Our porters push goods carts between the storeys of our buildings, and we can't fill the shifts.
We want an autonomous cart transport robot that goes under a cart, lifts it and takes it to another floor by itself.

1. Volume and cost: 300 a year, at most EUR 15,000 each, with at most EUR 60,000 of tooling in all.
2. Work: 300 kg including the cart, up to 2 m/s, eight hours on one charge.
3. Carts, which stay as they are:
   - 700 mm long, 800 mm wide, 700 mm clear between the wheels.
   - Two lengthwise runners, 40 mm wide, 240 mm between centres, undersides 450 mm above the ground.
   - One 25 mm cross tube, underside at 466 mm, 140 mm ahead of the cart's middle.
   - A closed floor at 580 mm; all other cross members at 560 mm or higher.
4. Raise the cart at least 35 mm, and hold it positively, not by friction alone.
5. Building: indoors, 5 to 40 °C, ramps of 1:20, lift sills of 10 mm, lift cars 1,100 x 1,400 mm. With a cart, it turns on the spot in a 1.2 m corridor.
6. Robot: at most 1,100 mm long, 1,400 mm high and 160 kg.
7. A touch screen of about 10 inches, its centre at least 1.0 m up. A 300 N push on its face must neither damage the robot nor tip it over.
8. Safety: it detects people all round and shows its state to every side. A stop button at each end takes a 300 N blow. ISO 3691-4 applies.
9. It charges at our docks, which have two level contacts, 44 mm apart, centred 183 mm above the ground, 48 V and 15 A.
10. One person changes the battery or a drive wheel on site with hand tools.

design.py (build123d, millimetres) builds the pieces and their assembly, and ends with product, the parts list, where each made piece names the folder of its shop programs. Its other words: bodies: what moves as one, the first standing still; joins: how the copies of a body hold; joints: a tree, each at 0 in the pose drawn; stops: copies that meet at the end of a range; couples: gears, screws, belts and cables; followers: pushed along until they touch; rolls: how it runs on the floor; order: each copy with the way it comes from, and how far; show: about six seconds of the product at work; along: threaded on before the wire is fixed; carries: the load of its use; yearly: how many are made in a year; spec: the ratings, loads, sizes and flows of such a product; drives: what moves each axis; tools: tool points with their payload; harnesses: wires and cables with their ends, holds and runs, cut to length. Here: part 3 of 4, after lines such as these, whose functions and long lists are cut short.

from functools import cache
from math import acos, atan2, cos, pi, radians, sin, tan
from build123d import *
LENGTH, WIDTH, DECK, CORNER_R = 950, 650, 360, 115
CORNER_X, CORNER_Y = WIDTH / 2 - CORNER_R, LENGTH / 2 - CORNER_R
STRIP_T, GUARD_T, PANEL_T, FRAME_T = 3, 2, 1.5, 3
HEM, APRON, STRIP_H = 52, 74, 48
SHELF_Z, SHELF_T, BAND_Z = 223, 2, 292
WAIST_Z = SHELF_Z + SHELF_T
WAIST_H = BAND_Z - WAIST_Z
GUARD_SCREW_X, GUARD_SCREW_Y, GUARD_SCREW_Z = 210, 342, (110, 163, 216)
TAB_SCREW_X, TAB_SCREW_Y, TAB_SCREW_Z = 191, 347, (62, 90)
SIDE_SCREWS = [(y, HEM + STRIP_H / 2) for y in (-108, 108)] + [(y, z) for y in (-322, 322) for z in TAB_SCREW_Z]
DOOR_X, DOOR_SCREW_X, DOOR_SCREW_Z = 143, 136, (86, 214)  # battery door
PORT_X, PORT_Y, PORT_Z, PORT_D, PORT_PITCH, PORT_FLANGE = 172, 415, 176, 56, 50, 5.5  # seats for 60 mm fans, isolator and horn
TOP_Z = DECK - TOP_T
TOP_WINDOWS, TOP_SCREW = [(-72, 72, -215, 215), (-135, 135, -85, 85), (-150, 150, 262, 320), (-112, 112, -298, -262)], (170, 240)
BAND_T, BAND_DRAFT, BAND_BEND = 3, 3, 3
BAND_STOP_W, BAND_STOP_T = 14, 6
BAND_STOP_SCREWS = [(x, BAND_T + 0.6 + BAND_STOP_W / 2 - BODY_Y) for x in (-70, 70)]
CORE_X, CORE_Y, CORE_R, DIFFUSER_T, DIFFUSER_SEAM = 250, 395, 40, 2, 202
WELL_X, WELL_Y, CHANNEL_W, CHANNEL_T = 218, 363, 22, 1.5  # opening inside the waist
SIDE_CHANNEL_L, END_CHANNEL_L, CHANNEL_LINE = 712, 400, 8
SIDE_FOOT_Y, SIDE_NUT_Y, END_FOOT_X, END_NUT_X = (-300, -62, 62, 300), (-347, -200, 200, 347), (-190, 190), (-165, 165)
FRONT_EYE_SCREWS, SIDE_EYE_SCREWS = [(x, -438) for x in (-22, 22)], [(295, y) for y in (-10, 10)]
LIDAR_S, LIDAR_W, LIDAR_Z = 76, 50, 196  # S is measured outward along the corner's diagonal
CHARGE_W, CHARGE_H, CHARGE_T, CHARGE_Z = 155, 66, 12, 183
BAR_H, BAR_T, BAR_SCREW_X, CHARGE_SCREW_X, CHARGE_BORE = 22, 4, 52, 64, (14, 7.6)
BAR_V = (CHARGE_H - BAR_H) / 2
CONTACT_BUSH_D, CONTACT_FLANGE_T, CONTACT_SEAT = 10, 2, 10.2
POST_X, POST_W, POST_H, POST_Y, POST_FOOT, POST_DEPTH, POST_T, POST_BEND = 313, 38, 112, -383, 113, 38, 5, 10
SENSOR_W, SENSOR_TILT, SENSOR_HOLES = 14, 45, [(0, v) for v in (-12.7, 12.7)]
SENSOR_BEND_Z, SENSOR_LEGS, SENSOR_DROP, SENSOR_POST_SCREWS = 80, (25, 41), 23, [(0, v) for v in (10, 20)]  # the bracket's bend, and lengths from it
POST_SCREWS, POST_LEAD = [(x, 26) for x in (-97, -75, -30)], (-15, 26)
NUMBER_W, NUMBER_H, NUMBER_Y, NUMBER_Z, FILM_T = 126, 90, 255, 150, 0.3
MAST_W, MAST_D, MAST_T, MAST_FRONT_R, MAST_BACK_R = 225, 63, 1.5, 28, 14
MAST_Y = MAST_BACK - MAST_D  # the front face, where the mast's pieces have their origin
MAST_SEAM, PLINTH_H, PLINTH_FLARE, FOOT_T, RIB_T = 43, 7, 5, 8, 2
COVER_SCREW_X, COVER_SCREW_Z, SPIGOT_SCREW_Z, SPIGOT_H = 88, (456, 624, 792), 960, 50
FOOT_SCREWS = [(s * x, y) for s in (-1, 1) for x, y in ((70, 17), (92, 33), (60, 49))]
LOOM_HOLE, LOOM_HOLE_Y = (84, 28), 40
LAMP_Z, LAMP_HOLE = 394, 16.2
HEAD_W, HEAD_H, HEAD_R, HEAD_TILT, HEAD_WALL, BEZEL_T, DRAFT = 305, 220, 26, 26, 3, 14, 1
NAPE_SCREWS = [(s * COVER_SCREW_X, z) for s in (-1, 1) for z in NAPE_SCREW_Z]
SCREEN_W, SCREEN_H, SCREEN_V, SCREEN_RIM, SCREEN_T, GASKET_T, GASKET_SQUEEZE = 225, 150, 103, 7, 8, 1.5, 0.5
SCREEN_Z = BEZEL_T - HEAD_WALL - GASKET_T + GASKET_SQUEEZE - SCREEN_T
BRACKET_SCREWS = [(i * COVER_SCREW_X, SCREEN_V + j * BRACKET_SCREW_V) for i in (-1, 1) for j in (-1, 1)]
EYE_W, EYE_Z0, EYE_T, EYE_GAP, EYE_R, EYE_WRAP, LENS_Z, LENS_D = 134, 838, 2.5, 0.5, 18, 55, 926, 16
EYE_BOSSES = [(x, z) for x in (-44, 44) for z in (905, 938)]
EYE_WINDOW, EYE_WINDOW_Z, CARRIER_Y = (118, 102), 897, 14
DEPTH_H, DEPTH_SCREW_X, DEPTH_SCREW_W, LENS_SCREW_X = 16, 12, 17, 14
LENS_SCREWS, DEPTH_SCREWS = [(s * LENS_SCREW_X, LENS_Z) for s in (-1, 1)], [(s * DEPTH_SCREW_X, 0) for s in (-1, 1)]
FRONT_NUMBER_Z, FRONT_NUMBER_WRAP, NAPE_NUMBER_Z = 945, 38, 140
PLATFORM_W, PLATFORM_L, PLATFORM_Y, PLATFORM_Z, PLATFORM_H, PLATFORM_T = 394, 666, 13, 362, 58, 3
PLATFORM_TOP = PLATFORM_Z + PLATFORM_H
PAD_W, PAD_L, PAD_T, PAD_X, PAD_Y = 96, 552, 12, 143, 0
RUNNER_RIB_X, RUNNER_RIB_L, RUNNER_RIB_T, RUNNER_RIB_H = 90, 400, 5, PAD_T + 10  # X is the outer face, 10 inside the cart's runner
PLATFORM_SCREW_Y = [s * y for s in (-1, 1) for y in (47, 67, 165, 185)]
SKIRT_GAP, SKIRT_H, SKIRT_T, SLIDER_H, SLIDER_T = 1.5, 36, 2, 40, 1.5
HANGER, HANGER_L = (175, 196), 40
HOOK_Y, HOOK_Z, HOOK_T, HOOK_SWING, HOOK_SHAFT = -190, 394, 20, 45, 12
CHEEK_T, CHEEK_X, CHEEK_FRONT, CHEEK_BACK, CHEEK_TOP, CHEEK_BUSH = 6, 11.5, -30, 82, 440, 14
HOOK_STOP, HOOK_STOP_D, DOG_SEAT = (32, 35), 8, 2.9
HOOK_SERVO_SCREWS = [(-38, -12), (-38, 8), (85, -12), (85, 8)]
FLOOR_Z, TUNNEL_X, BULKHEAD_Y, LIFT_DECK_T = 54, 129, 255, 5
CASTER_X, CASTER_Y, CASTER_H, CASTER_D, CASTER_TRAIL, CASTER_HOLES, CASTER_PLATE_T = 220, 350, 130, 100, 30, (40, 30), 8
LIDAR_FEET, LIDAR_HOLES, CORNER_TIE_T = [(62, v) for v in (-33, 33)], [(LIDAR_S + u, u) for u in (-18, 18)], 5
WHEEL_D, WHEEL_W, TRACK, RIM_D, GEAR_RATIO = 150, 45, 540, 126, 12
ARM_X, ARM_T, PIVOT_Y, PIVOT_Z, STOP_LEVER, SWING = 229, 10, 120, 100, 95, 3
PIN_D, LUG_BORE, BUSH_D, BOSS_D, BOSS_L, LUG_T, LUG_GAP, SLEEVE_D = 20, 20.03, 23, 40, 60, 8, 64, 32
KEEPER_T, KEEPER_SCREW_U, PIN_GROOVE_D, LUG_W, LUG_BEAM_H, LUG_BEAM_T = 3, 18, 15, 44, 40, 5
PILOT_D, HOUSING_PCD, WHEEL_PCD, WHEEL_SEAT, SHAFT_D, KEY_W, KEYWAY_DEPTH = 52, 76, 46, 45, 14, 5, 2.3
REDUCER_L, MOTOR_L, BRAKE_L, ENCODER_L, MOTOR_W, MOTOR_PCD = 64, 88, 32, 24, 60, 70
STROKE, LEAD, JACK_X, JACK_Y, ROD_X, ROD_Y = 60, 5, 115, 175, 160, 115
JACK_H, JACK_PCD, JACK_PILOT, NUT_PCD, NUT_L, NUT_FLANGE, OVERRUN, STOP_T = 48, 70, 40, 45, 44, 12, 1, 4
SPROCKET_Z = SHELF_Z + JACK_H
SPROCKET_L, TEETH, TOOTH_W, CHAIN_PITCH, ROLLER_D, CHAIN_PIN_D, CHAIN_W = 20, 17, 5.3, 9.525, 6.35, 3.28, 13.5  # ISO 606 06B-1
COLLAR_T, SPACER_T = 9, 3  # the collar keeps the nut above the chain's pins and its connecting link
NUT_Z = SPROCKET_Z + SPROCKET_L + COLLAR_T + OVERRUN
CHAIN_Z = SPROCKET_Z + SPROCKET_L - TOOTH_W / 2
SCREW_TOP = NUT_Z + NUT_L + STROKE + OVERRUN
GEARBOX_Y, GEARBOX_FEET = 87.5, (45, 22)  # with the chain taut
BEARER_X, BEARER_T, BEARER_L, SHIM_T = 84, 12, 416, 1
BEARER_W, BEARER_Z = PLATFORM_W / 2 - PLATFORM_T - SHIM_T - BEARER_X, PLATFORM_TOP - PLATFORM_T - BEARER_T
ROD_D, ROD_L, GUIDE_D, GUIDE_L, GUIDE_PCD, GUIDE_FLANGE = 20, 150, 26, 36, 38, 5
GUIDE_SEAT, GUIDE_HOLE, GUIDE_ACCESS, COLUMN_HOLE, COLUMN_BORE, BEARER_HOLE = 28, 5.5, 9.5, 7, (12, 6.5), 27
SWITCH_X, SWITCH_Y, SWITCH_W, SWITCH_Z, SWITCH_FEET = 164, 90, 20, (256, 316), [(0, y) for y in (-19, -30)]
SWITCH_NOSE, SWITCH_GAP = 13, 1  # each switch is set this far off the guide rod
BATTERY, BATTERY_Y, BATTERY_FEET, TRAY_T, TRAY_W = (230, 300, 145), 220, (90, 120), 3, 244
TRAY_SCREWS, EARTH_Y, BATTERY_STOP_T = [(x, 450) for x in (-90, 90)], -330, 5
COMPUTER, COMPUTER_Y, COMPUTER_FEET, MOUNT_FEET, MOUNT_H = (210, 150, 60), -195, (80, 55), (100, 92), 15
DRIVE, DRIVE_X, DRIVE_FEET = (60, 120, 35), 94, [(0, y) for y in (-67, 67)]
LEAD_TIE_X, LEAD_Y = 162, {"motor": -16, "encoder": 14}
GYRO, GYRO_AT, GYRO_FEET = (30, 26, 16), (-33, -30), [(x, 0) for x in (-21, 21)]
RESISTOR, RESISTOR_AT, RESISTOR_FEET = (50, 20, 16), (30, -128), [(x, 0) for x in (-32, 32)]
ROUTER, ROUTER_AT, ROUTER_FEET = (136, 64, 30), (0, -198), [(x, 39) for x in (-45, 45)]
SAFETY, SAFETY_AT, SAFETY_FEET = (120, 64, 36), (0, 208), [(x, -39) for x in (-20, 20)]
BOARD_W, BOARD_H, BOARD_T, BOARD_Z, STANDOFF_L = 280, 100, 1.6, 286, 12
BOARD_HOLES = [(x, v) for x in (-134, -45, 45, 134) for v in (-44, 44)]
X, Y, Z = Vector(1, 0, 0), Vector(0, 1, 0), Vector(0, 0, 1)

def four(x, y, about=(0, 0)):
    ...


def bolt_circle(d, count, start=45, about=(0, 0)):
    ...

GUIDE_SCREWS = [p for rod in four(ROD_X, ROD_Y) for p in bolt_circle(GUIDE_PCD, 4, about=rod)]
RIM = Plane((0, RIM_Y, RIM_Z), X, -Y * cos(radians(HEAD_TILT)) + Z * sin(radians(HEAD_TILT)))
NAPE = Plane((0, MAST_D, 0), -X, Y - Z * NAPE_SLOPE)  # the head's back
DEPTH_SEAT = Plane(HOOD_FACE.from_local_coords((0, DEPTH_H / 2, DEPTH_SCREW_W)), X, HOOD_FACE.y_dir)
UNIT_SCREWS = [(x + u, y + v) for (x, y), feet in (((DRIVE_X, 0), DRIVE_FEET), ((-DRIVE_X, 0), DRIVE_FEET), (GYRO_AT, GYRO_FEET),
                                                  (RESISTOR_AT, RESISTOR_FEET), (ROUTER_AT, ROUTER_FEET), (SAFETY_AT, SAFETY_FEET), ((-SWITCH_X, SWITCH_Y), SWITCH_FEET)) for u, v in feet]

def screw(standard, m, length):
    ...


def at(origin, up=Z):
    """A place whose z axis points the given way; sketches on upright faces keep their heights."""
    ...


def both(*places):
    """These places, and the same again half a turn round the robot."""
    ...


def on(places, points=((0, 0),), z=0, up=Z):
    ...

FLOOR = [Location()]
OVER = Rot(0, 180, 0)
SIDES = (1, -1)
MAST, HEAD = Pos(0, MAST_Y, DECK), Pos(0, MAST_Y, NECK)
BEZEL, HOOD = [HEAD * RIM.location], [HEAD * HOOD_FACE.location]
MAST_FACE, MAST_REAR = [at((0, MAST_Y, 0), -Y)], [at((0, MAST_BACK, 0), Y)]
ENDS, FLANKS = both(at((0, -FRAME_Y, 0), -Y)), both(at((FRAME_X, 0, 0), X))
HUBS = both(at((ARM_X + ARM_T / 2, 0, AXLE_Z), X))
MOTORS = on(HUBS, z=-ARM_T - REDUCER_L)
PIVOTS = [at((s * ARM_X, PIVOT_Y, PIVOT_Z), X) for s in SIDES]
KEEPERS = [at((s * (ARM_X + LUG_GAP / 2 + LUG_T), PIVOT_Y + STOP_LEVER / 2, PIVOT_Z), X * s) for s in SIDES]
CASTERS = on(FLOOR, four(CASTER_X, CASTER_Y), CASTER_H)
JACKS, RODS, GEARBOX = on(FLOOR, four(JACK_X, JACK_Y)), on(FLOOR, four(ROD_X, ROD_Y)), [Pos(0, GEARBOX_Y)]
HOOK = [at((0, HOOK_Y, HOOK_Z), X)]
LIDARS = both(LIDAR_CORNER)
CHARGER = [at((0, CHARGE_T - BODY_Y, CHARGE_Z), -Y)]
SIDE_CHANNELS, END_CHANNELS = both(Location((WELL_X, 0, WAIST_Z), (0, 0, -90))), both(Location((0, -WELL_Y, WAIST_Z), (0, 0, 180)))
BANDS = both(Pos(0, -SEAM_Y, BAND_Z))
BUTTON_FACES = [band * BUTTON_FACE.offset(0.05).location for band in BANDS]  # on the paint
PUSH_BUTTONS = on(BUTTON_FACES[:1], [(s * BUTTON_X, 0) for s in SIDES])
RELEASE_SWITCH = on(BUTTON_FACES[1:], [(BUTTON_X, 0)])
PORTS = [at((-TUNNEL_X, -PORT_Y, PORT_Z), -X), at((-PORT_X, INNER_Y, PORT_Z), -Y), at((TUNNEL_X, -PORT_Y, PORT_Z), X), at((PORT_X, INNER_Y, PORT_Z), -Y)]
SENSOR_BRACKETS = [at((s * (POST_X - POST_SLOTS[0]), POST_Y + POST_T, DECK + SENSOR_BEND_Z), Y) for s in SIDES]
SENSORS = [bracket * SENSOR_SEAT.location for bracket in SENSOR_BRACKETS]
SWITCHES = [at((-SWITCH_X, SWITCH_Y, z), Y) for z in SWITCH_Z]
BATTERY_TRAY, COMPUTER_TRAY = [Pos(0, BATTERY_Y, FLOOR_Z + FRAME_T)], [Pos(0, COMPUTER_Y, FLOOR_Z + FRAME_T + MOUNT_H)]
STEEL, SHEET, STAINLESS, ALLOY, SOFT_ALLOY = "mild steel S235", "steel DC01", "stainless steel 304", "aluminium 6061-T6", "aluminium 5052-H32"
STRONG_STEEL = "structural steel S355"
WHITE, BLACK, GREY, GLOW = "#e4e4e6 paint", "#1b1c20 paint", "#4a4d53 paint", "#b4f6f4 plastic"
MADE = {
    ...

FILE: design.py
    "Distribution board": ("FR4", "green plastic", [at((0, BULKHEAD_Y + STANDOFF_L, BOARD_Z), Y)]),
    "Swing arm": (STEEL, BLACK, PIVOTS),
    "Pivot boss": (STEEL, BLACK, PIVOTS),
    "Caster pad": (STEEL, BLACK, CASTERS[1:3]),
    "Pivot pin": ("hardened shaft steel", "steel", [keeper * Pos(s * u * STOP_LEVER / 2, 0) for u in SIDES for s, keeper in zip(SIDES, KEEPERS)]),
    "Pin keeper": (STEEL, "zinc steel", KEEPERS),
    "Stop sleeve": ("rubber NBR", "black rubber", on(PIVOTS, [(STOP_LEVER, 0)], (1 - LUG_GAP) / 2)),
    "Bearing housing": (ALLOY, "aluminium", HUBS),
    "Wheel axle": ("steel C45", "blackened steel", HUBS),
    "Wheel hub": (ALLOY, "aluminium", HUBS),
    "Tyre": ("rubber", "#33363a rubber", HUBS),
    "Jack housing": (ALLOY, "aluminium", on(JACKS, z=SHELF_Z)),
    "Stop collar": ("steel C45", "blackened steel", on(JACKS, z=SPROCKET_Z + SPROCKET_L)),
    "Jack spacer": ("steel C45", "blackened steel", on(JACKS, z=SHELF_Z + 20 - SPACER_T)),
    "Stop washer": (STEEL, "zinc steel", on(JACKS, z=SCREW_TOP) + on(GEARBOX, z=SPROCKET_Z + SPROCKET_L)),
    "Lift column": (ALLOY, "aluminium", on(JACKS, z=NUT_Z + NUT_FLANGE)),
    "Guide rod": ("hardened shaft steel", "steel", on(RODS, z=BEARER_Z)),
    "Guide bush": ("phosphor bronze", "bronze", on(RODS, z=DECK + SKIRT_T)),
    "Bearer": (ALLOY, "aluminium", both(Pos(BEARER_X, 0, BEARER_Z))),
    "Platform shim": (STAINLESS, "stainless steel", both(at((BEARER_X + BEARER_W, 0, BEARER_Z + 4.5), X))),
    "Switch bracket": (STEEL, "zinc steel", [Pos(-SWITCH_X, SWITCH_Y, SHELF_Z)]),
    "Platform": (STEEL, BLACK, [Pos(0, PLATFORM_Y, PLATFORM_TOP) * OVER]),
    "Platform pad": ("rubber NBR", "#2c2d33 rubber", both(Pos(PAD_X, PAD_Y, PLATFORM_TOP))),
    "Runner rib": (STEEL, BLACK, both(Pos(RUNNER_RIB_X, 0, PLATFORM_TOP))),
    "Skirt": (SOFT_ALLOY, BLACK, [Pos(0, PLATFORM_Y, DECK)]),
    "Sliding skirt": (SOFT_ALLOY, BLACK, [Pos(0, PLATFORM_Y, DECK + SLIDER_H) * OVER]),
    "Band stop": (ALLOY, "aluminium", both(Pos(0, BAND_STOP_SCREWS[0][1], TOP_Z - BAND_STOP_T))),
    "Hook": (STEEL, "blackened steel", HOOK),
    "Hook cheek": (STEEL, BLACK, on(HOOK, z=CHEEK_X) + on(HOOK, z=-CHEEK_X - CHEEK_T)),
    "Top plate": (ALLOY, "aluminium", [Pos(0, 0, TOP_Z)]),
    "Mast plate": (ALLOY, "aluminium", [Pos(0, MAST_Y, TOP_Z)]),
    "Right deck post": (STRONG_STEEL, BLACK, [Pos(POST_X, POST_Y, DECK)]),
    "Left deck post": (STRONG_STEEL, BLACK, [Pos(-POST_X, POST_Y, DECK)]),
    "Front panel": (SHEET, WHITE, on(ENDS[:1], [(0, HEM)])),
    "Rear panel": (SHEET, WHITE, on(ENDS[1:], [(0, HEM)])),
    "Battery door": (SHEET, WHITE, on(ENDS[1:], [(0, HEM)], PANEL_T)),
    "Side panel": (SHEET, WHITE, on(FLANKS, [(0, HEM)])),
    "Side strip": (STAINLESS, "stainless steel", on(FLANKS, [(0, HEM)], PANEL_T)),
    "Right guard": (STAINLESS, "stainless steel", both(Pos(CORNER_X, -CORNER_Y, HEM))),
    "Left guard": (STAINLESS, "stainless steel", both(Pos(-CORNER_X, -CORNER_Y, HEM))),
    "Corner strip": (STAINLESS, "stainless steel", both(Pos(CORNER_X, -CORNER_Y, HEM), Pos(-CORNER_X, -CORNER_Y, HEM + STRIP_H) * OVER)),
    "Number plate": ("PET", "#d2d4da plastic", on(FLANKS, [(NUMBER_Y, NUMBER_Z)], PANEL_T) + on([HEAD * NAPE.location], [(0, NAPE_NUMBER_Z)])),
    "Charge insulator": ("acetal (POM)", "#cfd0da plastic", CHARGER),
    "Contact bar": ("copper", "copper", on(CHARGER, [(0, s * BAR_V) for s in SIDES], CHARGE_T - BAR_T)),
    "Contact bush": ("brass C360", "tin", on(CHARGER, four(BAR_SCREW_X, BAR_V), 0, -Z)),
    "Waist shelf": (SOFT_ALLOY, WHITE, [Pos(0, 0, SHELF_Z)]),
    "Side channel": (SOFT_ALLOY, "aluminium", SIDE_CHANNELS),
    "End channel": (SOFT_ALLOY, "aluminium", END_CHANNELS),
    "End diffuser": ("PC", GLOW, both(at((0, DIFFUSER_T - CORE_Y, WAIST_Z), -Y))),
    "Side diffuser": ("PC", GLOW, both(Pos(CORE_X, 0, WAIST_Z))),
    "Front band": ("ABS", WHITE, BANDS[:1]),
    "Rear band": ("ABS", WHITE, BANDS[1:]),
    "Side band": ("ABS", WHITE, both(Pos(WELL_X, 0, BAND_Z))),
    "Mast": (SHEET, WHITE, [MAST]),
    "Mast cover": (SHEET, WHITE, [MAST]),
    "Right mast rail": (SHEET, WHITE, [MAST]),
    "Left mast rail": (SHEET, WHITE, [MAST]),
    "Mast foot": (STEEL, WHITE, [MAST]),
    "Camera carrier": (SHEET, WHITE, [HEAD]),
    "Mast plinth": ("PETG", WHITE, [MAST]),
    "Head": ("ABS", "#e4e4e6 plastic", [HEAD]),
    "Bezel": ("ABS", "#d6d5d0 plastic", BEZEL),
    "Screen gasket": ("foam", "black rubber", on(BEZEL, [(0, SCREEN_V)], SCREEN_Z + SCREEN_T)),
    "Screen bracket": (SHEET, "zinc steel", [HEAD * Pos(s * COVER_SCREW_X, 0) for s in SIDES]),
    "Camera housing": ("ABS", "#66676c plastic", [HEAD]),
    "Front number plate": ("PET", "#d2d4da plastic", [HEAD]),
    "Sensor bracket": (STEEL, BLACK, SENSOR_BRACKETS),
}


def tapped(m, points, z0, z1, pitch=None, male=False):
    pitch = pitch or {3: 0.5, 4: 0.7, 5: 0.8, 6: 1}[m]
    return [{"male": male, "d": m, "pitch": pitch, "from": [*p, z0], "to": [*p, z1]} for p in points]


def unit(name, grams, finish, threads=None, **more):
    return {"bought": name, "grams": grams, "finish": finish, **({"threads": threads} if threads else {}), **more}


CENTRE = [(0, 0)]
SERVO = "brushless servo motor 48 V 500 W, 1.6 N m at 3000 rpm, 4.8 N m peak, 3500 rpm at most, 60 frame, with 24 V 2 N m spring brake and sine-cosine safety encoder"
REDUCER = "planetary reducer 12:1, two stages, 44 N m, 14 mm keyed shaft"
CASTER = "twin-wheel swivel castor 100 mm, polyurethane, ball races, 250 kg"
BALL_SCREW = "ball screw 20 x 5 with flanged nut and machined ends"
LIFT_MOTOR = "servo gearmotor 48 V 200 W with brake, encoder, CAN drive with safe torque off and safe brake control, and worm gearbox 20:1"
HOOK_MOTOR = "worm gear servo 24 V 20 W 8 N m, self-locking, with absolute encoder and CAN drive"
ANGULAR = "angular contact ball bearing 7202 B 2RS, 15 x 35 x 11"

# name: (what is bought, places)
BOUGHT = {
    "Reducer": (unit(REDUCER, 650, "steel", tapped(6, bolt_circle(HOUSING_PCD, 4), -ARM_T, -ARM_T - 12) + tapped(5, bolt_circle(MOTOR_PCD, 4), -ARM_T - REDUCER_L, 14 - ARM_T - REDUCER_L)), HUBS),
    "Reducer carrier": (unit(REDUCER, 300, "steel"), HUBS),
    "Reducer sun": (unit(REDUCER, 150, "steel"), HUBS),
    "Wheel motor": (unit(SERVO, 1000, "black paint"), MOTORS),
    "Wheel rotor": (unit(SERVO, 500, "steel"), MOTORS),
    "Wheel brake": (unit(SERVO, 400, "steel"), on(MOTORS, z=-MOTOR_L)),
    "Wheel encoder": (unit(SERVO, 80, "black plastic"), on(MOTORS, z=-MOTOR_L - BRAKE_L)),
    "Axle key": (unit("parallel key DIN 6885 B 5x5x25", 5, "steel"), on(HUBS, [(SHAFT_D / 2 - 3, 0)], -2)),
    "Wheel bearing outer": ({"bought": "BEARING 6005"}, on(HUBS, z=1) + on(HUBS, z=13)),
    "Wheel bearing inner": ({"bought": "BEARING 6005"}, on(HUBS, z=1) + on(HUBS, z=13)),
    "Housing circlip": (unit("circlip DIN 472 47x1.75", 6, "blackened steel", material="spring steel", flexible=True), on(HUBS, z=25)),
    "Axle circlip": (unit("circlip DIN 471 25x1.2", 2, "blackened steel", material="spring steel", flexible=True), on(HUBS, z=-0.2)),
    "Axle seal": (unit("radial shaft seal DIN 3760 30x47x7 NBR", 12, "black rubber", material="rubber NBR"), on(HUBS, z=29)),
    "Pivot bush": (unit("PTFE-lined flanged bush 20x23x16.5", 15, "bronze"), [pivot * at((0, 0, s * BOSS_L / 2), Z * s) for s in SIDES for pivot in PIVOTS]),
    "Caster top": (unit(CASTER, 450, "zinc steel"), CASTERS),
    "Caster fork": (unit(CASTER, 550, "zinc steel"), CASTERS),
    "Caster wheel": (unit(CASTER, 230, "#3a3d42 plastic"), [caster * at((0, CASTER_TRAIL, CASTER_D / 2 - CASTER_H), X * s) for s in SIDES for caster in CASTERS]),
    "Ball screw": (unit(BALL_SCREW, 330, "steel", tapped(12, CENTRE, -47, -60, 1, True) + tapped(6, CENTRE, SCREW_TOP - SPROCKET_Z - SPROCKET_L, SCREW_TOP - SPROCKET_Z - SPROCKET_L - 14)), on(JACKS, z=SPROCKET_Z + SPROCKET_L)),
    "Ball nut": (unit(BALL_SCREW, 320, "steel"), on(JACKS, z=NUT_Z)),
    "Jack bearing outer": (unit(ANGULAR, 30, "steel"), on(JACKS, z=SHELF_Z + 20) + on(JACKS, z=SHELF_Z + 31)),
    "Jack bearing inner": (unit(ANGULAR, 16, "steel"), on(JACKS, z=SHELF_Z + 20) + on(JACKS, z=SHELF_Z + 31)),
    "Jack circlip": (unit("circlip DIN 472 35x1.5", 4, "blackened steel", material="spring steel", flexible=True), on(JACKS, z=SHELF_Z + 42)),
    "Jack locknut": ({"bought": "ISO4035 M12x1"}, on(JACKS, z=SHELF_Z + 20 - SPACER_T, up=-Z)),
    "Sprocket": (unit("sprocket 06B-1, 17 teeth, with 15 mm keyed bore and stepped hub to order", 170, "blackened steel"), on(JACKS + GEARBOX, z=SPROCKET_Z + SPROCKET_L)),
    "Sprocket key": (unit("parallel key DIN 6885 B 5x5x16", 3, "steel"), on(JACKS + GEARBOX, [(4.5, 0)], SPROCKET_Z + 2)),
    "Chain": (unit("roller chain 06B-1, 154 links with a connecting link", 610, "blackened steel"), [Pos(0, 0, CHAIN_Z)]),

    "Lift gearmotor": (unit(LIFT_MOTOR, 2400, "#2b3340 paint"), on(GEARBOX, z=SHELF_Z)),
    "Lift worm wheel": (unit(LIFT_MOTOR, 450, "steel", tapped(6, CENTRE, JACK_H + SPROCKET_L - 0.3, JACK_H + SPROCKET_L - 12)), on(GEARBOX, z=SHELF_Z)),
    "Hook servo": (unit(HOOK_MOTOR, 480, "zinc steel"), on(HOOK, z=CHEEK_X + CHEEK_T)),
    "Hook shaft": (unit(HOOK_MOTOR, 120, "steel"), on(HOOK, z=CHEEK_X + CHEEK_T)),
    "Hook bush": (unit("PTFE-lined flanged bush 12x14x7", 3, "bronze"), [HOOK[0] * at((0, 0, s * CHEEK_X), -Z * s) for s in SIDES]),
    "Lift switch": (unit("inductive proximity sensor M8, 24 V PNP, 3 mm", 15, "steel", tapped(8, CENTRE, SWITCH_NOSE, -17, 1, True)),
                    on(SWITCHES, z=ROD_Y - ROD_D / 2 - SWITCH_GAP - SWITCH_NOSE - SWITCH_Y)),
    "Switch nut": ({"bought": "ISO4035 M8x1"}, on(SWITCHES) + on(SWITCHES, z=-FRAME_T, up=-Z)),
    "Battery": (unit("LiFePO4 battery pack 48 V 25 Ah in a steel case, with 30 A fuse, 20 A charge port, BMS protection, thermistors and CAN", 13000, "#27508c paint", tapped(4, four(*BATTERY_FEET), 0, 12)), on(BATTERY_TRAY, z=TRAY_T)),
    "Computer": (unit("fanless vision computer 24 V 30 W with CAN, Ethernet and five USB ports", 1700, "aluminium", tapped(4, four(*COMPUTER_FEET), 0, 10)), on(COMPUTER_TRAY, z=TRAY_T)),
    "Rubber mount": (unit("anti-vibration mount 20 x 15, M4 female both ends", 12, "black rubber", tapped(4, CENTRE, 0, 6) + tapped(4, CENTRE, MOUNT_H, MOUNT_H - 6)), on(COMPUTER_TRAY, four(*MOUNT_FEET), -MOUNT_H)),
    "Servo drive": (unit("servo drive 48 V 15 A, 35 A peak, with CAN, safe torque off, chopper, and brake and encoder looped through", 330, "#23262b paint"), both(Pos(DRIVE_X, 0, SHELF_Z))),
    "Inertial sensor": (unit("six-axis inertial sensor 24 V with CAN", 30, "#d0621c paint"), on(FLOOR, [GYRO_AT], SHELF_Z)),
    "Braking resistor": (unit("aluminium-clad braking resistor 4.7 ohm, 1.2 kJ a stop", 45, "brass"), on(FLOOR, [RESISTOR_AT], SHELF_Z)),
    "Router": (unit("Wi-Fi router 24 V 6 W with four Ethernet ports, one with PoE", 320, "#2f5fa8 paint"), on(FLOOR, [ROUTER_AT], SHELF_Z)),
    "Safety controller": (unit("two-channel safety controller 24 V 3 W with speed monitor for two encoders, 2 A outputs and CAN", 260, "yellow plastic"), on(FLOOR, [SAFETY_AT], SHELF_Z)),
    "Fan": (unit("fan 60 x 25, 12 V 1.5 W, with filter", 60, "black plastic"), PORTS[:2]),
    "Speaker": (unit("warning sounder 12 V 2 W", 70, "black plastic"), PORTS[2:3]),
    "Isolator": (unit("rotary battery isolator switch 60 V 63 A", 130, "red plastic"), PORTS[3:]),
    "Lidar": (unit("lidar 270 degrees, 24 V 4 W, Ethernet, two safety outputs and four switched field sets", 130, "#15161c plastic", tapped(3, [(u - LIDAR_S, v) for u, v in LIDAR_HOLES], 0, 8)), on(LIDARS, [(LIDAR_S, 0)], LIDAR_Z)),
    "Stop button": (unit("emergency stop button 19 mm, two NC contacts", 40, "#9c1c3c plastic", tapped(19, CENTRE, 0, -14, 1, True)), BUTTON_FACES),
    "Push button": (unit("flush push button 19 mm, NO contact", 20, "#b9b6b4 plastic", tapped(19, CENTRE, 0, -14, 1, True)), PUSH_BUTTONS),
    "Release switch": (unit("key switch 19 mm, two positions, NO contact", 30, "steel", tapped(19, CENTRE, 0, -14, 1, True)), RELEASE_SWITCH),
    "Button nut": (unit("panel nut M19x1", 4, "steel", tapped(19, CENTRE, 0, 3, 1)), on(BUTTON_FACES + PUSH_BUTTONS + RELEASE_SWITCH, z=-BAND_T, up=-Z)),
    "Lamp": (unit("white LED panel lamp 16 mm, 24 V 0.5 W", 12, "#ffffff plastic", tapped(16, CENTRE, 0, -12, 1, True)), on(MAST_FACE, [(0, LAMP_Z)])),
    "Lamp nut": (unit("panel nut M16x1", 3, "steel", tapped(16, CENTRE, 0, 3, 1)), on(MAST_FACE, [(0, LAMP_Z)], -MAST_T, -Z)),
    "Cart sensor": (unit("photoelectric sensor 24 V PNP, diffuse, range 300 mm", 20, "black plastic", tapped(3, SENSOR_HOLES, 0, 8)), SENSORS),
    "Front camera": (unit("stereo depth camera, USB, 2 W", 70, "#101428 plastic", tapped(3, [(x, 0) for x, _ in FRONT_EYE_SCREWS], 0, 8)), [Pos(0, FRONT_EYE_SCREWS[0][1], BAND_Z + BAND_T)]),
    "Side camera": (unit("wide-angle camera, USB, 1 W", 30, "black plastic", tapped(3, [(0, y) for _, y in SIDE_EYE_SCREWS], 0, 8)), both(Pos(SIDE_EYE_SCREWS[0][0], 0, BAND_Z + BAND_T))),
    "Depth camera": (unit("stereo depth camera module, USB, 2 W", 60, "black plastic",
                          [{"male": False, "d": 3, "pitch": 0.5, "from": [x, DEPTH_H / 2, DEPTH_SCREW_W], "to": [x, 0, DEPTH_SCREW_W]} for x, _ in DEPTH_SCREWS]), HOOD),
    "Colour camera": (unit("colour camera module, USB, 1 W", 20, "black plastic"), on(MAST_FACE, [(0, LENS_Z)], -CARRIER_Y)),
    "Screen": (unit("10.5 inch touch screen panel, PoE 8 W", 650, "#f7f4f6 plastic"), on(BEZEL, [(0, SCREEN_V)], SCREEN_Z)),
    "Side LED strip": (unit("self-adhesive RGB LED strip 24 V 5 W, 650 mm", 25, "white plastic"), [c * at((0, CHANNEL_W, WAIST_H / 2), Y) for c in SIDE_CHANNELS]),
    "End LED strip": (unit("self-adhesive RGB LED strip 24 V 3 W, 350 mm", 14, "white plastic"), [c * at((0, CHANNEL_W, WAIST_H / 2), Y) for c in END_CHANNELS]),
    "Antenna": (unit("self-adhesive Wi-Fi antenna with lead", 12, "black plastic"), on(FLOOR, [(s * 275, -222) for s in SIDES], BAND_Z + BAND_T)),
    "Tie mount": (unit("self-adhesive cable tie mount 20 x 20", 1, "white plastic"), on(MAST_FACE, [(-25, z) for z in (430, 550, 670, 790)], -MAST_T, -Z) + [Pos(42, -72, SHELF_Z + 56)]
                  + [at((s * 136, BULKHEAD_Y, 308), -Y) * Rot(0, 0, 90) for s in SIDES] + [Location((s * (DRIVE_X + 19), -48, SHELF_Z + DRIVE[2]), (0, 0, 90)) for s in SIDES]
                  + [at((TUNNEL_X, 350, 204), X), at((-20, -358, TOP_Z), -Z), at((-10, 378, SHELF_Z), -Z)]
                  + both(*(Location((LEAD_TIE_X, y, SHELF_Z), (0, 0, 90)) for y in LEAD_Y.values())) + [at((-110, BULKHEAD_Y, 328), -Y) * Rot(0, 0, 90)]),
    "Antistatic strap": (unit("conductive rubber antistatic strap with eyelet", 8, "black rubber", material="rubber"), [Pos(0, EARTH_Y, FLOOR_Z)]),
    "Mast grommet": (unit("oblong rubber grommet 84 x 28", 8, "black rubber", material="rubber"), [MAST * Pos(0, LOOM_HOLE_Y, FOOT_T)]),
    "Deck grommet": (unit("rubber grommet for a 9 mm hole", 1, "black rubber", material="rubber"), on(FLOOR, [(s * (POST_X + POST_LEAD[0]), POST_Y + POST_LEAD[1]) for s in SIDES], DECK + POST_T)),
    "Band nut": ({"bought": "CLINCH M4"}, on(SIDE_CHANNELS, [(u, CHANNEL_LINE) for u in SIDE_NUT_Y], WAIST_H - CHANNEL_T, -Z) + on(END_CHANNELS, [(u, CHANNEL_LINE) for u in END_NUT_X], WAIST_H - CHANNEL_T, -Z)),
    "Side frame nut": ({"bought": "CLINCH M5"}, on(FLANKS, SIDE_SCREWS + [(s * TAB_SCREW_Y, z) for s in SIDES for z in TAB_SCREW_Z], -FRAME_T, -Z)),
    "Corner nut": ({"bought": "CLINCH M5"}, on(ENDS, [(s * TAB_SCREW_X, z) for s in SIDES for z in TAB_SCREW_Z], -FRAME_T, -Z)),
    "Door nut": ({"bought": "CLINCH M4"}, on(ENDS[1:], [(s * DOOR_SCREW_X, z) for s in SIDES for z in DOOR_SCREW_Z], -FRAME_T, -Z)),
    "Floor nut": ({"bought": "CLINCH M5"}, on(FLOOR, TRAY_SCREWS, FLOOR_Z, -Z) + on(FLOOR, [(0, EARTH_Y)], FLOOR_Z + FRAME_T)),
    "Bulkhead nut": ({"bought": "CLINCH M6"}, on(FLOOR, four(*TOP_SCREW), TOP_Z - FRAME_T, -Z)),
    "Shelf nut": ({"bought": "CLINCH M4"}, on(FLOOR, four(WELL_X + CHANNEL_LINE, SIDE_FOOT_Y[-1]) + four(END_FOOT_X[-1], WELL_Y + CHANNEL_LINE), SHELF_Z, -Z)),
    "Rail nut": ({"bought": "CLINCH M4"}, on(MAST_REAR, [(-s * COVER_SCREW_X, z) for s in SIDES for z in COVER_SCREW_Z], -MAST_T - RIB_T, -Z)),
    "Bracket nut": ({"bought": "CLINCH M4"}, on([HEAD * NAPE.location], NAPE_SCREWS, -HEAD_WALL - RIB_T, -Z)),
    "Hook stop": ({"bought": f"ISO2338 {HOOK_STOP_D}x35"}, on(HOOK, [HOOK_STOP], -CHEEK_X - CHEEK_T)),
    "Hook set screw": (unit("dog-point set screw ISO 4028 M6x12", 2, "blackened steel", tapped(6, CENTRE, 0, -8.75, male=True)), [at((0, HOOK_Y, HOOK_Z - DOG_SEAT - 12), -Z)]),
    "Skirt hanger": (unit("shoulder screw ISO 7379 6x40, M5", 12, "blackened steel", tapped(5, CENTRE, 0, -9.5, male=True)), on(FLOOR, four(*HANGER), BEARER_Z, -Z)),
    "Port grommet": (unit("rubber grommet for a 56 mm hole", 5, "black rubber", material="rubber"), [at((TUNNEL_X, PORT_Y, PORT_Z), X)]),
    "Board standoff": ({"bought": f"STANDOFF M3x{STANDOFF_L}"}, on(MADE["Distribution board"][2], BOARD_HOLES, -STANDOFF_L)),
    "Contact washer": (unit("conical spring washer DIN 6796 M5", 1, "zinc steel", material="spring steel"), on(MADE["Contact bush"][2], z=CONTACT_FLANGE_T)),  # pressed flat
    "Contact nut": ({"bought": "ISO4032 M5"}, on(MADE["Contact bush"][2], z=CONTACT_FLANGE_T + 1.2)),
    "Insulator washer": ({"bought": "ISO7089 M6"}, on(CHARGER, [(s * CHARGE_SCREW_X, 0) for s in SIDES], CHARGE_T - CHARGE_BORE[1])),
    "Column screw": (unit("socket cap screw M5x16 with captive washer, ISO 10644", 4.5, "zinc steel", tapped(5, CENTRE, 0, -15, male=True)),
                     on(JACKS, bolt_circle(NUT_PCD, 4), BEARER_Z + BEARER_T - COLUMN_BORE[1])),
    "Guide screw": (unit("socket cap screw M4x16 with captive washer, ISO 10644", 2.5, "zinc steel", tapped(4, CENTRE, 0, -15.2, male=True)),
                    on(FLOOR, GUIDE_SCREWS, DECK + SKIRT_T + GUIDE_FLANGE)),
    "Head insert": ({"bought": "INSERT M4x8"}, on(MAST_REAR, [(s * COVER_SCREW_X, SPIGOT_SCREW_Z) for s in SIDES], -MAST_T - RIB_T)),
    "Bezel insert": ({"bought": "INSERT M3x6"}, on(BEZEL, BRACKET_SCREWS, SCREEN_Z, -Z)),
    "Camera insert": ({"bought": "INSERT M3x6"}, on(MAST_FACE, EYE_BOSSES + LENS_SCREWS, -CARRIER_Y, -Z)),
}

CAP, BUTTON, SUNK = "ISO4762", "ISO7380", "ISO10642"

# Screws and nuts in metal go in with medium thread locker, the jacks' locknuts and stop screws with the strong grade.
# name: (standard, thread, length, places)
SCREWS = {
    "Caster screw": (CAP, 8, 14, on(CASTERS, four(*CASTER_HOLES), -5, -Z)),
    "Housing screw": (CAP, 6, 30, on(HUBS, bolt_circle(HOUSING_PCD, 4), 8)),
    "Motor screw": (CAP, 5, 16, on(MOTORS, bolt_circle(MOTOR_PCD, 4), -7, -Z)),
    "Wheel screw": (BUTTON, 6, 12, on(HUBS, bolt_circle(WHEEL_PCD, 6, 0), WHEEL_SEAT + 6)),
    "Keeper screw": (CAP, 5, 10, on(KEEPERS, [(s * KEEPER_SCREW_U, 0) for s in SIDES], KEEPER_T)),
    "Jack screw": (CAP, 5, 12, on(JACKS, bolt_circle(JACK_PCD, 4), SHELF_Z + 7) + on(GEARBOX, four(*GEARBOX_FEET), SHELF_Z + 7)),
    "Ball nut screw": (CAP, 5, 16, on(JACKS, bolt_circle(NUT_PCD, 4), NUT_Z + 5.5, -Z)),
    "Stop screw": (BUTTON, 6, 12, on(MADE["Stop washer"][2], z=STOP_T)),
    "Rod screw": (SUNK, 8, 25, on(RODS, z=BEARER_Z + BEARER_T)),
    "Top plate screw": (CAP, 6, 18, on(FLOOR, four(*TOP_SCREW), DECK + SKIRT_T)),
    "Platform screw": (BUTTON, 4, 12, on(both(at((PLATFORM_W / 2, 0, BEARER_Z), X)), [(y, 4.5) for y in PLATFORM_SCREW_Y])),
    "Hook servo screw": (CAP, 5, 10, on(HOOK, HOOK_SERVO_SCREWS, CHEEK_X + CHEEK_T + 4)),
    "Post screw": (BUTTON, 5, 12, on(FLOOR, [(s * (POST_X + x), POST_Y + y) for s in SIDES for x, y in POST_SCREWS], DECK + POST_T)),
    "Sensor screw": (BUTTON, 3, 8, on(SENSORS, SENSOR_HOLES, -FRAME_T, -Z) + on(SENSOR_BRACKETS, SENSOR_POST_SCREWS, -POST_T, -Z)),
    "Unit screw": (CAP, 4, 8, on(FLOOR, UNIT_SCREWS, SHELF_Z + 3)),
    "Port screw": (CAP, 3, 8, on(PORTS, four(PORT_PITCH / 2, PORT_PITCH / 2), PORT_FLANGE)),
    "Board screw": (CAP, 3, 8, on(MADE["Distribution board"][2], BOARD_HOLES, BOARD_T)),
    "Battery screw": (SUNK, 4, 12, on(BATTERY_TRAY, four(*BATTERY_FEET), 0, -Z)),
    "Antistatic screw": (BUTTON, 5, 8, on(BOUGHT["Antistatic strap"][1], z=-2, up=-Z)),
    "Tray screw": (CAP, 5, 8, on(FLOOR, TRAY_SCREWS, FLOOR_Z + FRAME_T + TRAY_T)),
    "Computer screw": (BUTTON, 4, 10, on(COMPUTER_TRAY, four(*COMPUTER_FEET), 0, -Z)),
    "Mount screw": (BUTTON, 4, 8, on(COMPUTER_TRAY, four(*MOUNT_FEET), TRAY_T) + on(COMPUTER_TRAY, four(*MOUNT_FEET), -MOUNT_H - FRAME_T, -Z)),
    "Lidar screw": (CAP, 3, 8, on(LIDARS, LIDAR_HOLES, LIDAR_Z - FRAME_T, -Z)),
    "Lidar seat screw": (CAP, 5, 8, on(LIDARS, LIDAR_FEET, LIDAR_Z)),
    "Contact screw": (SUNK, 5, 25, on(CHARGER, four(BAR_SCREW_X, BAR_V), CHARGE_T)),
    "Insulator screw": (CAP, 6, 12, on(BOUGHT["Insulator washer"][1], z=1.6)),
    "Channel screw": (CAP, 4, 8, on(SIDE_CHANNELS, [(u, CHANNEL_LINE) for u in SIDE_FOOT_Y], CHANNEL_T) + on(END_CHANNELS, [(u, CHANNEL_LINE) for u in END_FOOT_X], CHANNEL_T)),
    "Band screw": (BUTTON, 4, 8, on(BOUGHT["Band nut"][1], z=-CHANNEL_T - BAND_T, up=-Z)),
    "Band camera screw": (BUTTON, 3, 8, on(FLOOR, FRONT_EYE_SCREWS, BAND_Z, -Z) + on(both(*FLOOR), SIDE_EYE_SCREWS, BAND_Z, -Z)),
    "Mast screw": (CAP, 8, 25, on([MAST], FOOT_SCREWS, FOOT_T)),
    "Cover screw": (BUTTON, 4, 6, on(MAST_REAR, [(s * COVER_SCREW_X, z) for s in SIDES for z in COVER_SCREW_Z])),
    "Neck screw": (BUTTON, 4, 10, on(BOUGHT["Head insert"][1], z=MAST_T + RIB_T)),
    "Band stop screw": (CAP, 3, 10, on(both(*FLOOR), BAND_STOP_SCREWS, TOP_Z - BAND_STOP_T, -Z)),
    "Bezel screw": (BUTTON, 3, 8, on(BEZEL, BRACKET_SCREWS, SCREEN_Z - RIB_T, -Z)),
    "Head screw": (BUTTON, 4, 8, on([HEAD * NAPE.location], NAPE_SCREWS)),
    "Carrier screw": (BUTTON, 3, 8, on(MAST_FACE, EYE_BOSSES, -CARRIER_Y - RIB_T, -Z)),
    "Mast camera screw": (CAP, 3, 8, on(BOUGHT["Camera insert"][1][4:], z=3) + on([HEAD * DEPTH_SEAT.location], DEPTH_SCREWS, RIB_T)),
    "Guard screw": (BUTTON, 3, 8, [p for faces, u in ((ENDS, GUARD_SCREW_X), (FLANKS, GUARD_SCREW_Y)) for p in on(faces, [(s * u, z) for s in SIDES for z in GUARD_SCREW_Z], PANEL_T + GUARD_T)]),
    "Corner strip screw": (BUTTON, 5, 12, [p for faces, u in ((ENDS, TAB_SCREW_X), (FLANKS, TAB_SCREW_Y)) for p in on(faces, [(s * u, z) for s in SIDES for z in TAB_SCREW_Z], PANEL_T + GUARD_T + STRIP_T)]),
    "Side strip screw": (BUTTON, 5, 10, on(FLANKS, SIDE_SCREWS, PANEL_T + STRIP_T)),
    "Door screw": (BUTTON, 4, 8, on(ENDS[1:], [(s * DOOR_SCREW_X, z) for s in SIDES for z in DOOR_SCREW_Z], 2 * PANEL_T)),
}

PLACES = {name: row[-1] for table in (MADE, BOUGHT, SCREWS) for name, row in table.items()}


def placed(name, part=None):
    part = part or screw(*SCREWS[name][:3])
    return [place * part for place in PLACES[name]]


# ---------------------------------------------------------------- bodies, joints and joins

def copies(name, *numbers):
    return [f"{name}-{n}" for n in numbers or range(1, len(PLACES[name]) + 1)]


def every(*names):
    return [copy for name in names for copy in copies(name)]


def each(n, *names):
    return [f"{name}-{n}" for name in names]


def batch(name, n, size):
    """The n-th set of so many copies."""
    return copies(name, *range((n - 1) * size + 1, n * size + 1))


def place_of(copy):
    name, _, n = copy.rpartition("-")
    return PLACES[name][int(n) - 1]


def hinge(name, base, copy, point=(0, 0, 0), **more):
    """A joint about the z axis of a copy; the body that it moves has the joint's name."""
    plane = Plane(place_of(copy))
    return {"name": name, "type": "hinge", "on": base, "moves": name, "at": plane.from_local_coords(point), "axis": [abs(round(v)) for v in plane.z_dir], **more}


SKIRT_RISE = BEARER_Z - DECK - SLIDER_H
bodies = {
    "frame": ["Tunnel-1"],
    "lift": every("Platform", "Platform pad", "Runner rib", "Platform screw", "Platform shim", "Bearer", "Guide rod", "Rod screw", "Lift column", "Column screw",
                  "Ball nut", "Ball nut screw", "Hook cheek", "Hook bush", "Hook stop", "Hook servo", "Hook servo screw", "Skirt hanger"),
    "skirt": every("Sliding skirt"),
    "hook": every("Hook", "Hook shaft", "Hook set screw"),
    "lift drive": ["Lift worm wheel-1", *each(5, "Sprocket", "Sprocket key", "Stop washer", "Stop screw")],
}
joints = [
    {"name": "lift", "type": "slide", "on": "frame", "moves": "lift", "at": [ROD_X, ROD_Y, DECK], "axis": Z, "range": [-OVERRUN, STROKE + OVERRUN]},
    {"name": "skirt", "type": "slide", "on": "lift", "moves": "skirt", "at": [*HANGER, DECK + SLIDER_H], "axis": Z, "range": [SKIRT_RISE + SLIDER_T - HANGER_L, SKIRT_RISE], "after": {"lift": STROKE},
     "holds_by": "load"},  # its own weight keeps it on the deck or on its hangers
    hinge("hook", "lift", "Hook-1", range=[0, HOOK_SWING]),
    hinge("lift drive", "frame", "Sprocket-5"),
]
followers = [{"joint": "skirt", "between": ["Sliding skirt-1", "Top plate-1"], "toward": -1}]
couples = [{"follows": "lift drive", "drive": "jack 1", "between": ["Sprocket-5", "Sprocket-1"], "belt": "Chain-1", "crossed": True}]
# Lift: 0.64 N m x 20 x 0.65 through screws of 5 mm lead gives 8 kN, and is rated at 4.5 kN. Wheels: 1.6 N m x 12 x 0.92.
drives = [
    {"joint": "lift", "by": ["Lift gearmotor-1", "Lift worm wheel-1"], "rated": 4500, "peak": 8000, "speed": 12.5, "brake": True},
    {"joint": "hook", "by": ["Hook servo-1", "Hook shaft-1"], "rated": 8, "peak": 14, "speed": 60, "brake": True},
]
stops = [{"joint": "lift", "at": -OVERRUN, "between": ["Ball nut-1", "Stop collar-1"]}, {"joint": "lift", "at": STROKE + OVERRUN, "between": ["Ball nut-1", "Stop washer-1"]}]
stops += [{"joint": "skirt", "at": end, "between": ["Sliding skirt-1", other]} for end, other in zip(joints[1]["range"], ("Skirt hanger-1", "Bearer-1"))]
stops.append({"joint": "hook", "at": 0, "between": ["Hook-1", "Hook stop-1"]})

# sheet: the nuts and standoffs that are clinched into it before it is welded or fitted
CLINCHED = {
    "Tunnel-1": every("Floor nut"), "Waist shelf-1": every("Shelf nut"),
    "Front bulkhead-1": copies("Bulkhead nut", 1, 4), "Rear bulkhead-1": copies("Bulkhead nut", 2, 3) + every("Board standoff"),
    **{f"Corner post-{n}": batch("Corner nut", k, 2) + (batch("Door nut", k - 2, 2) if k > 2 else []) for k, n in enumerate((1, 4, 3, 2), 1)},
}
for n, side in enumerate(("Right", "Left"), 1):
    CLINCHED |= {f"Side frame-{n}": batch("Side frame nut", n, 10), f"{side} mast rail-1": batch("Rail nut", n, 3), f"Screen bracket-{n}": batch("Bracket nut", n, 2),
                 f"Side channel-{n}": batch("Band nut", n, 4), f"End channel-{n}": batch("Band nut", n + 4, 2)}

# The frame, the arms and the platform are MAG welded, the mast TIG welded.
joins = [
    *([copy, "Tunnel-1", "weld"] for copy in every("Front bulkhead", "Rear bulkhead", "Corner post", "Caster plate", "Lift deck", "Mast gusset", "Charge strap", "Lug beam", "Battery stop")),
    *([copy, wall, "weld"] for copy in every("Side frame", "Loom rail", "Lift deck") for wall in every("Front bulkhead", "Rear bulkhead")),
    *([copy, "Front bulkhead-1", "weld"] for copy in every("Mast gusset", "Caster plate")),
    *([copy, "Rear bulkhead-1", "weld"] for copy in every("Pivot lug")),
    *([copy, "Lift deck-1", "weld"] for copy in every("Side frame", "Pivot lug", "Lug beam")),
    *([copy, "Cross rail-1", "weld"] for copy in every("Loom rail")),
    *([copy, "Mast pad-1", "weld"] for copy in every("Mast gusset")),
    *([copy, "Platform-1", "weld"] for copy in every("Hook cheek", "Runner rib")),
    *([copy, "Mast-1", "weld"] for copy in every("Mast foot", "Right mast rail", "Left mast rail", "Camera carrier")),
    *([copy, "Mast foot-1", "weld"] for copy in every("Right mast rail", "Left mast rail")),  # the rails are the mast's rear chords; fillets inside, through the open back
    *([copy, "Platform-1", "glue"] for copy in every("Platform pad")),
    *([copy, sheet, "press"] for sheet, nuts in CLINCHED.items() for copy in nuts),
    *([copy, host, "press"] for name, host in (("Head insert", "Head-1"), ("Bezel insert", "Bezel-1"), ("Camera insert", "Camera housing-1")) for copy in every(name)),
    *([copy, "Mast-1", "glue"] for copy in batch("Tie mount", 1, 4)),
    *([copy, "Lift deck-1", "glue"] for copy in batch("Tie mount", 4, 4)),
    ["Tie mount-17", "Rear bulkhead-1", "glue"],
    ["Tie mount-5", "Lift gearmotor-1", "glue"], ["Tie mount-10", "Tunnel-1", "glue"], ["Tie mount-11", "Top plate-1", "glue"], ["Tie mount-12", "Waist shelf-1", "glue"],
    ["Front number plate-1", "Camera housing-1", "glue"], ["Number plate-3", "Head-1", "glue"], ["Screen gasket-1", "Bezel-1", "glue"],
    ["Mast grommet-1", "Mast foot-1", "press"], ["Port grommet-1", "Tunnel-1", "press"], ["Mast plinth-1", "Mast plate-1", "glue"],
]

for n, side in enumerate(("right", "left"), 1):
    arm, wheel, rotor = (f"{side} {body}" for body in ("arm", "wheel", "rotor"))
    bodies[arm] = [*each(n, "Swing arm", "Pivot boss", "Caster pad", "Bearing housing", "Housing circlip", "Axle seal", "Reducer", "Wheel motor", "Wheel brake", "Wheel encoder"),
                   *copies("Caster top", n + 1), *batch("Caster screw", n + 1, 4),
                   *copies("Pivot bush", n, n + 2), *copies("Wheel bearing outer", n, n + 2), *batch("Housing screw", n, 4), *batch("Motor screw", n, 4)]
    bodies[wheel] = [*each(n, "Wheel hub", "Tyre", "Wheel axle", "Axle circlip", "Axle key", "Reducer carrier"), *copies("Wheel bearing inner", n, n + 2), *batch("Wheel screw", n, 6)]
    bodies[rotor] = each(n, "Wheel rotor", "Reducer sun")
    joints.append(hinge(arm, "frame", f"Swing arm-{n}", range=[-SWING, SWING], holds_by="load"))  # the floor sets it: the wheel 12 mm above or below the casters
    joints += [hinge(wheel, arm, f"Wheel axle-{n}", (0, 0, 13)), hinge(rotor, arm, f"Wheel rotor-{n}")]
    couples.append({"follows": rotor, "drive": wheel, "ratio": GEAR_RATIO, "between": each(n, "Reducer sun", "Reducer carrier"), "unit": True})
    drives.append({"joint": wheel, "by": each(n, "Wheel motor", "Wheel rotor"), "rated": 17, "peak": 40, "speed": 1530, "brake": True})
    stops += [{"joint": arm, "at": s * SWING, "between": each(n, "Swing arm", "Stop sleeve")} for s in SIDES]
    joins += [
        [*each(n, "Pivot boss", "Swing arm"), "weld"], [*each(n, "Tyre", "Wheel hub"), "overmould"], [*each(n, "Axle seal", "Bearing housing"), "press"],
        [*each(n, "Hook bush", "Hook cheek"), "press"], ["Hook stop-1", f"Hook cheek-{n}", "press"], [*each(n, "Number plate", "Side panel"), "glue"],
        [f"Tie mount-{5 + n}", "Rear bulkhead-1", "glue"], [f"Tie mount-{7 + n}", f"Servo drive-{n}", "glue"], [f"Deck grommet-{n}", f"{side.capitalize()} deck post-1", "press"],
        [*each(n, "Side LED strip", "Side channel"), "glue"], [*each(n, "End LED strip", "End channel"), "glue"], [*each(n, "Antenna", "Side band"), "glue"],
        *([f"{name}-{k}", f"{host}-{n}", "press"] for name, host in (("Pivot bush", "Pivot boss"), ("Wheel bearing inner", "Wheel axle")) for k in (n, n + 2)),
        [*each(n, "Lug beam", "Side frame"), "weld"], [*each(n, "Caster pad", "Swing arm"), "weld"], *([lug, f"Lug beam-{n}", "weld"] for lug in batch("Pivot lug", n, 2)),
        [*each(n, "Corner tie", "Side frame"), "weld"], [f"Corner tie-{n}", f"Corner post-{2 * n - 1}", "weld"], [*each(n, "Platform shim", "Bearer"), "glue"],
    ]

for n, carrier in enumerate(("frame", "right arm", "left arm", "frame"), 1):
    jack, swivel, caster = f"jack {n}", f"swivel {n}", f"caster {n}"
    bodies[jack] = [*each(n, "Ball screw", "Sprocket", "Sprocket key", "Stop collar", "Stop washer", "Stop screw", "Jack spacer", "Jack locknut"), *copies("Jack bearing inner", n, n + 4)]
    bodies[swivel], bodies[caster] = copies("Caster fork", n), copies("Caster wheel", n, n + 4)
    joints += [hinge(jack, "frame", f"Jack bearing inner-{n + 4}"), hinge(swivel, carrier, f"Caster top-{n}", (0, 0, -14)), hinge(caster, swivel, f"Caster wheel-{n}")]
    couples.append({"follows": jack, "drive": "lift", "ratio": -360 / LEAD, "between": each(n, "Ball screw", "Ball nut"), "unit": True})


# ---------------------------------------------------------------- order of assembly

def put(names, way=None, travel=60):
    return {"put": names, **({"from": way, "travel": travel} if way else {})}


def led(names, *moves):
    return {"put": names, "path": moves}


def fit(names, travel=30):
    """Steps that bring copies in along their own axes."""
    ways = {}
    for copy in names:
        ways.setdefault(tuple(round(v, 4) + 0 for v in Plane(place_of(copy)).z_dir), []).append(copy)
    return [put(group, way, travel) for way, group in ways.items()]


def drive_in(name, names=None):
    return fit(names or copies(name), SCREWS[name][2] + 2)


def aside(name, *steps):
    return {"group": name, "steps": steps}


def clinch(sheet):
    return [put([sheet]), *fit(CLINCHED[sheet], 15)]


def put_clinched(sheets, way, travel=60):
    return [step for sheet in sheets for step in (aside(sheet.lower(), *clinch(sheet)), put([f"@{sheet.lower()}"], way, travel))]


def drive_steps(n):
    out = X * SIDES[n - 1]
    return [
        aside(f"wheel {n}", put(each(n, "Wheel hub")), {"put": each(n, "Tyre"), "in_place": "poured"}),
        aside(f"hub {n}", put(each(n, "Bearing housing")), *(put(each(k, "Wheel bearing outer", "Wheel bearing inner"), out) for k in (n, n + 2)),
              *(put(each(n, name), out) for name in ("Housing circlip", "Axle seal", "Wheel axle")), put(each(n, "Axle circlip"), -out)),
        aside(f"reducer {n}", put(each(n, "Reducer", "Reducer carrier", "Reducer sun")), put(each(n, "Axle key"), Z.cross(out))),
        aside(f"drive {n}", put(each(n, "Swing arm")), put(each(n, "Pivot boss"), out), put(each(n, "Caster pad"), -Z), *fit(copies("Pivot bush", n, n + 2)),
              put([f"@reducer {n}"], -out), put([f"@hub {n}"], out), *drive_in("Housing screw", batch("Housing screw", n, 4)),
              put(each(n, "Wheel motor", "Wheel rotor", "Wheel brake", "Wheel encoder"), -out), *drive_in("Motor screw", batch("Motor screw", n, 4)),
              put([f"@wheel {n}"], out), *drive_in("Wheel screw", batch("Wheel screw", n, 6)), put(each(n, "Stop sleeve"), out)),
        put([f"@drive {n}"], -Z, 240),
    ]


def jack_steps(n):
    return [
        aside(f"jack housing {n}", put(each(n, "Jack housing")), *(put(each(k, "Jack bearing outer", "Jack bearing inner"), Z) for k in (n, n + 4)), put(each(n, "Jack circlip"), Z)),
        aside(f"jack {n}", put(each(n, "Ball screw", "Ball nut")), *(put(each(n, name), Z, 120) for name in ("Stop washer", "Stop screw", "Lift column")),
              *drive_in("Ball nut screw", batch("Ball nut screw", n, 4)), put(each(n, "Stop collar"), -Z, 80), put(each(n, "Sprocket key"), X),
              put(each(n, "Sprocket"), -Z, 80), put([f"@jack housing {n}"], -Z), put(each(n, "Jack spacer"), -Z), put(each(n, "Jack locknut"), -Z)),
        put([f"@jack {n}"], Z, 160),
    ]


def waist_steps(n):
    s = SIDES[n - 1]
    return [
        aside(f"side light {n}", *clinch(f"Side channel-{n}"), *fit(each(n, "Side LED strip"))), put([f"@side light {n}"], X * s, 120),
        aside(f"end light {n}", *clinch(f"End channel-{n}"), *fit(each(n, "End LED strip"))), put([f"@end light {n}"], -Y * s, 130),
    ]


def band_steps(n):
    s = SIDES[n - 1]
    return [
        aside(f"side band {n}", put(each(n, "Side band")), *fit(each(n, "Antenna")), put(each(n, "Side camera"), -X * s), *drive_in("Band camera screw", batch("Band camera screw", n + 1, 2))),
        put([f"@side band {n}"], X * s, 120),
    ]


BEHIND_SCREEN = -RIM.z_dir
order = [
    *clinch("Tunnel-1"), put(every("Charge strap"), -Y), put(every("Battery stop"), Z, 180), *put_clinched(every("Front bulkhead", "Rear bulkhead"), Z, 180),
    put(every("Lift deck"), X, 700), put(every("Caster plate"), -Z, 100),
    put(every("Pivot lug"), -Z, 100), put(every("Lug beam"), -Z), put(every("Mast gusset"), Z, 170), put(every("Mast pad"), Z), *put_clinched(every("Corner post"), Z, 200),
    *put_clinched(every("Side frame"), -Z, 200), put(every("Corner tie"), Z),
    put(every("Loom rail"), Y, 850), put(every("Cross rail"), Z, 120),
    *drive_steps(1), *drive_steps(2),
    *fit(every("Pivot pin"), 140), put(every("Pin keeper"), -Z, 100), *drive_in("Keeper screw"),
    *(put([*each(n, "Caster top", "Caster fork"), *copies("Caster wheel", n, n + 4)], -Z, 100) for n in range(1, 5)), *drive_in("Caster screw"),
    *(step for n in range(1, 5) for step in jack_steps(n)),
    aside("lift motor", put(every("Lift gearmotor", "Lift worm wheel")), put(each(5, "Sprocket key"), X), *(put(each(5, name), Z) for name in ("Sprocket", "Stop washer", "Stop screw"))),
    put(["@lift motor"], Z, 200), *drive_in("Jack screw"),
    put(every("Switch bracket"), Z, 200),
    put(every("Servo drive", "Inertial sensor", "Braking resistor"), Z, 200), led(every("Router"), Z * 80, Y * 20, Z * 120), led(every("Safety controller"), Z * 80, -Y * 20, Z * 120),
    *drive_in("Unit screw"), *fit(every("Lift switch"), 20), *fit(every("Switch nut"), 20), *fit(copies("Tie mount")[4:10] + copies("Tie mount")[12:], 10),
    {"put": every("Chain"), "in_place": "wound"},  # laid round the sprockets and closed with its link
    aside("computer", put(every("Computer tray")), put(every("Computer"), Z), *drive_in("Computer screw"), put(every("Rubber mount"), -Z), *drive_in("Mount screw", batch("Mount screw", 1, 4))),
    put(["@computer"], -Y, 400), *drive_in("Mount screw", batch("Mount screw", 2, 4)), put(every("Antistatic strap"), -Z, 20), *drive_in("Antistatic screw"),
    aside("battery", put(every("Battery tray")), put(every("Battery"), Z), *drive_in("Battery screw")), put(["@battery"], Y, 420), *drive_in("Tray screw"),
    *fit(every("Port grommet"), 10), *fit(every("Fan", "Speaker", "Isolator")), *drive_in("Port screw", batch("Port screw", 1, 4) + batch("Port screw", 3, 4)),
    led(batch("Port screw", 2, 4) + batch("Port screw", 4, 4), -Y * 42, Z * 120),

    *(step for n in (1, 2) for step in (aside(f"lidar {n}", put(each(n, "Lidar seat")), put(each(n, "Lidar"), Z), *drive_in("Lidar screw", batch("Lidar screw", n, 2))), put([f"@lidar {n}"], Z, 120))),
    *drive_in("Lidar seat screw"),
    aside("charging plate", put(every("Charge insulator")), *fit(every("Contact bar")), *fit(every("Contact bush")), *drive_in("Contact screw"), *fit(every("Contact washer")), *fit(every("Contact nut"))),
    put(["@charging plate"], -Y), *fit(every("Insulator washer")), *drive_in("Insulator screw"),
    aside("shelf", *clinch("Waist shelf-1"), *fit(each(12, "Tie mount"))), led(["@shelf"], Z * 60, -Y * 88, Z * 150), led(every("Distribution board"), Y * 20, Z * 140), *drive_in("Board screw"),
    *waist_steps(1), *waist_steps(2), *drive_in("Channel screw"), put(every("Side diffuser"), Z, 150), led(each(1, "End diffuser"), Z * 3, -Y * 150), put(each(2, "End diffuser"), Z, 150),
    *band_steps(1), *band_steps(2),
    aside("front band", put(every("Front band")), *fit(["Stop button-1", *every("Push button")]), *fit(copies("Button nut", 1, 3, 4)), put(every("Front camera"), Y),
          *drive_in("Band camera screw", batch("Band camera screw", 1, 2))), led(["@front band"], Z * 3, -Y * 150),
    aside("rear band", put(every("Rear band")), *fit(["Stop button-2", "Release switch-1"]), *fit(copies("Button nut", 2, 5))), put(["@rear band"], Z, 80), *drive_in("Band screw"),
    aside("cameras", put(every("Camera housing")), *fit(every("Camera insert")), put(every("Colour camera"), Y), *drive_in("Mast camera screw", batch("Mast camera screw", 1, 2)), put(every("Front number plate"), -Y)),
    aside("screen", put(every("Bezel")), *(put(every(name), BEHIND_SCREEN) for name in ("Bezel insert", "Screen gasket", "Screen")),
          *put_clinched(every("Screen bracket"), BEHIND_SCREEN), *drive_in("Bezel screw")),
    aside("head", put(every("Head")), *fit(every("Head insert")), *fit(each(3, "Number plate"))),
    aside("mast", put(every("Mast")), put(every("Mast foot"), -Z), *put_clinched(every("Right mast rail", "Left mast rail"), Y), put(every("Camera carrier"), Z, 130),
          put(every("Mast grommet"), Z, 20), *fit(batch("Tie mount", 1, 4)), *fit(every("Lamp")), *fit(every("Lamp nut")), put(["@head"], Z),
          put(every("Depth camera"), -Y), *drive_in("Mast camera screw", batch("Mast camera screw", 2, 2)), put(["@cameras"], -Y, 80), *drive_in("Carrier screw")),
    aside("top plate", put(every("Top plate")), *fit(each(11, "Tie mount")), put(each(2, "Band stop"), -Z), *drive_in("Band stop screw", batch("Band stop screw", 2, 2))),
    aside("mast plate", put(every("Mast plate")), put(each(1, "Band stop"), -Z), *drive_in("Band stop screw", batch("Band stop screw", 1, 2))),
    put(["@top plate"], Z, 80), put(["@mast plate"], Z), put(every("Mast plinth"), Z), put(["@mast"], Z, 80),
    *(led([copy], Z * 50, X * (-0.3 * place_of(copy).position.X), Y * MAST_D) for copy in every("Mast screw")),
    put(["@screen"], RIM.z_dir, 100), *drive_in("Head screw"), put(every("Mast cover"), Y), *drive_in("Cover screw"), *drive_in("Neck screw"),
    put(every("Right deck post", "Left deck post"), Z), *drive_in("Post screw"), *fit(every("Deck grommet"), 15),
    *(step for n in (1, 2) for step in (aside(f"cart sensor {n}", put(each(n, "Sensor bracket")), *fit(each(n, "Cart sensor")), *drive_in("Sensor screw", batch("Sensor screw", n, 2))),
                                        put([f"@cart sensor {n}"], Y, 30))),
    *drive_in("Sensor screw", batch("Sensor screw", 2, 4)),
    put(every("Skirt"), Z, 80), *drive_in("Top plate screw"), put(every("Guide bush"), Z, 100),
    *(aside(f"bearer {n}", put(each(n, "Bearer")), put(batch("Guide rod", n, 2), -Z), *drive_in("Rod screw", batch("Rod screw", n, 2))) for n in (1, 2)),
    aside("carriage", put(every("Sliding skirt")), put(["@bearer 1"], Z, 180), put(["@bearer 2"], Z, 180), *fit(every("Skirt hanger"), 60)), put(["@carriage"], Z, 180),
    *fit(every("Guide screw"), 70), *fit(every("Column screw")), *fit(every("Platform shim")),
    aside("platform", put(every("Platform")), put(every("Hook cheek"), -Z, 100), put(every("Runner rib"), Z), *(led(each(n, "Hook bush"), -X * 8 * s, -Z * 60) for n, s in enumerate(SIDES, 1)), put(every("Hook"), Z, 80), *fit(every("Hook stop"), 40),
          put(every("Hook servo", "Hook shaft"), X, 45), *drive_in("Hook servo screw"), *fit(every("Hook set screw"), 15), put(every("Platform pad"), Z)),
    put(["@platform"], Z, 80), *drive_in("Platform screw"),
    *fit(every("Front panel", "Rear panel", "Side panel")), *fit(every("Side strip", "Battery door") + copies("Number plate", 1, 2)), *drive_in("Side strip screw"), *drive_in("Door screw"),
    *(put([copy], Vector(place_of(copy).position.X / CORNER_X, place_of(copy).position.Y / CORNER_Y).normalized()) for copy in every("Right guard", "Left guard", "Corner strip")),
    *drive_in("Guard screw"), *drive_in("Corner strip screw"),
]
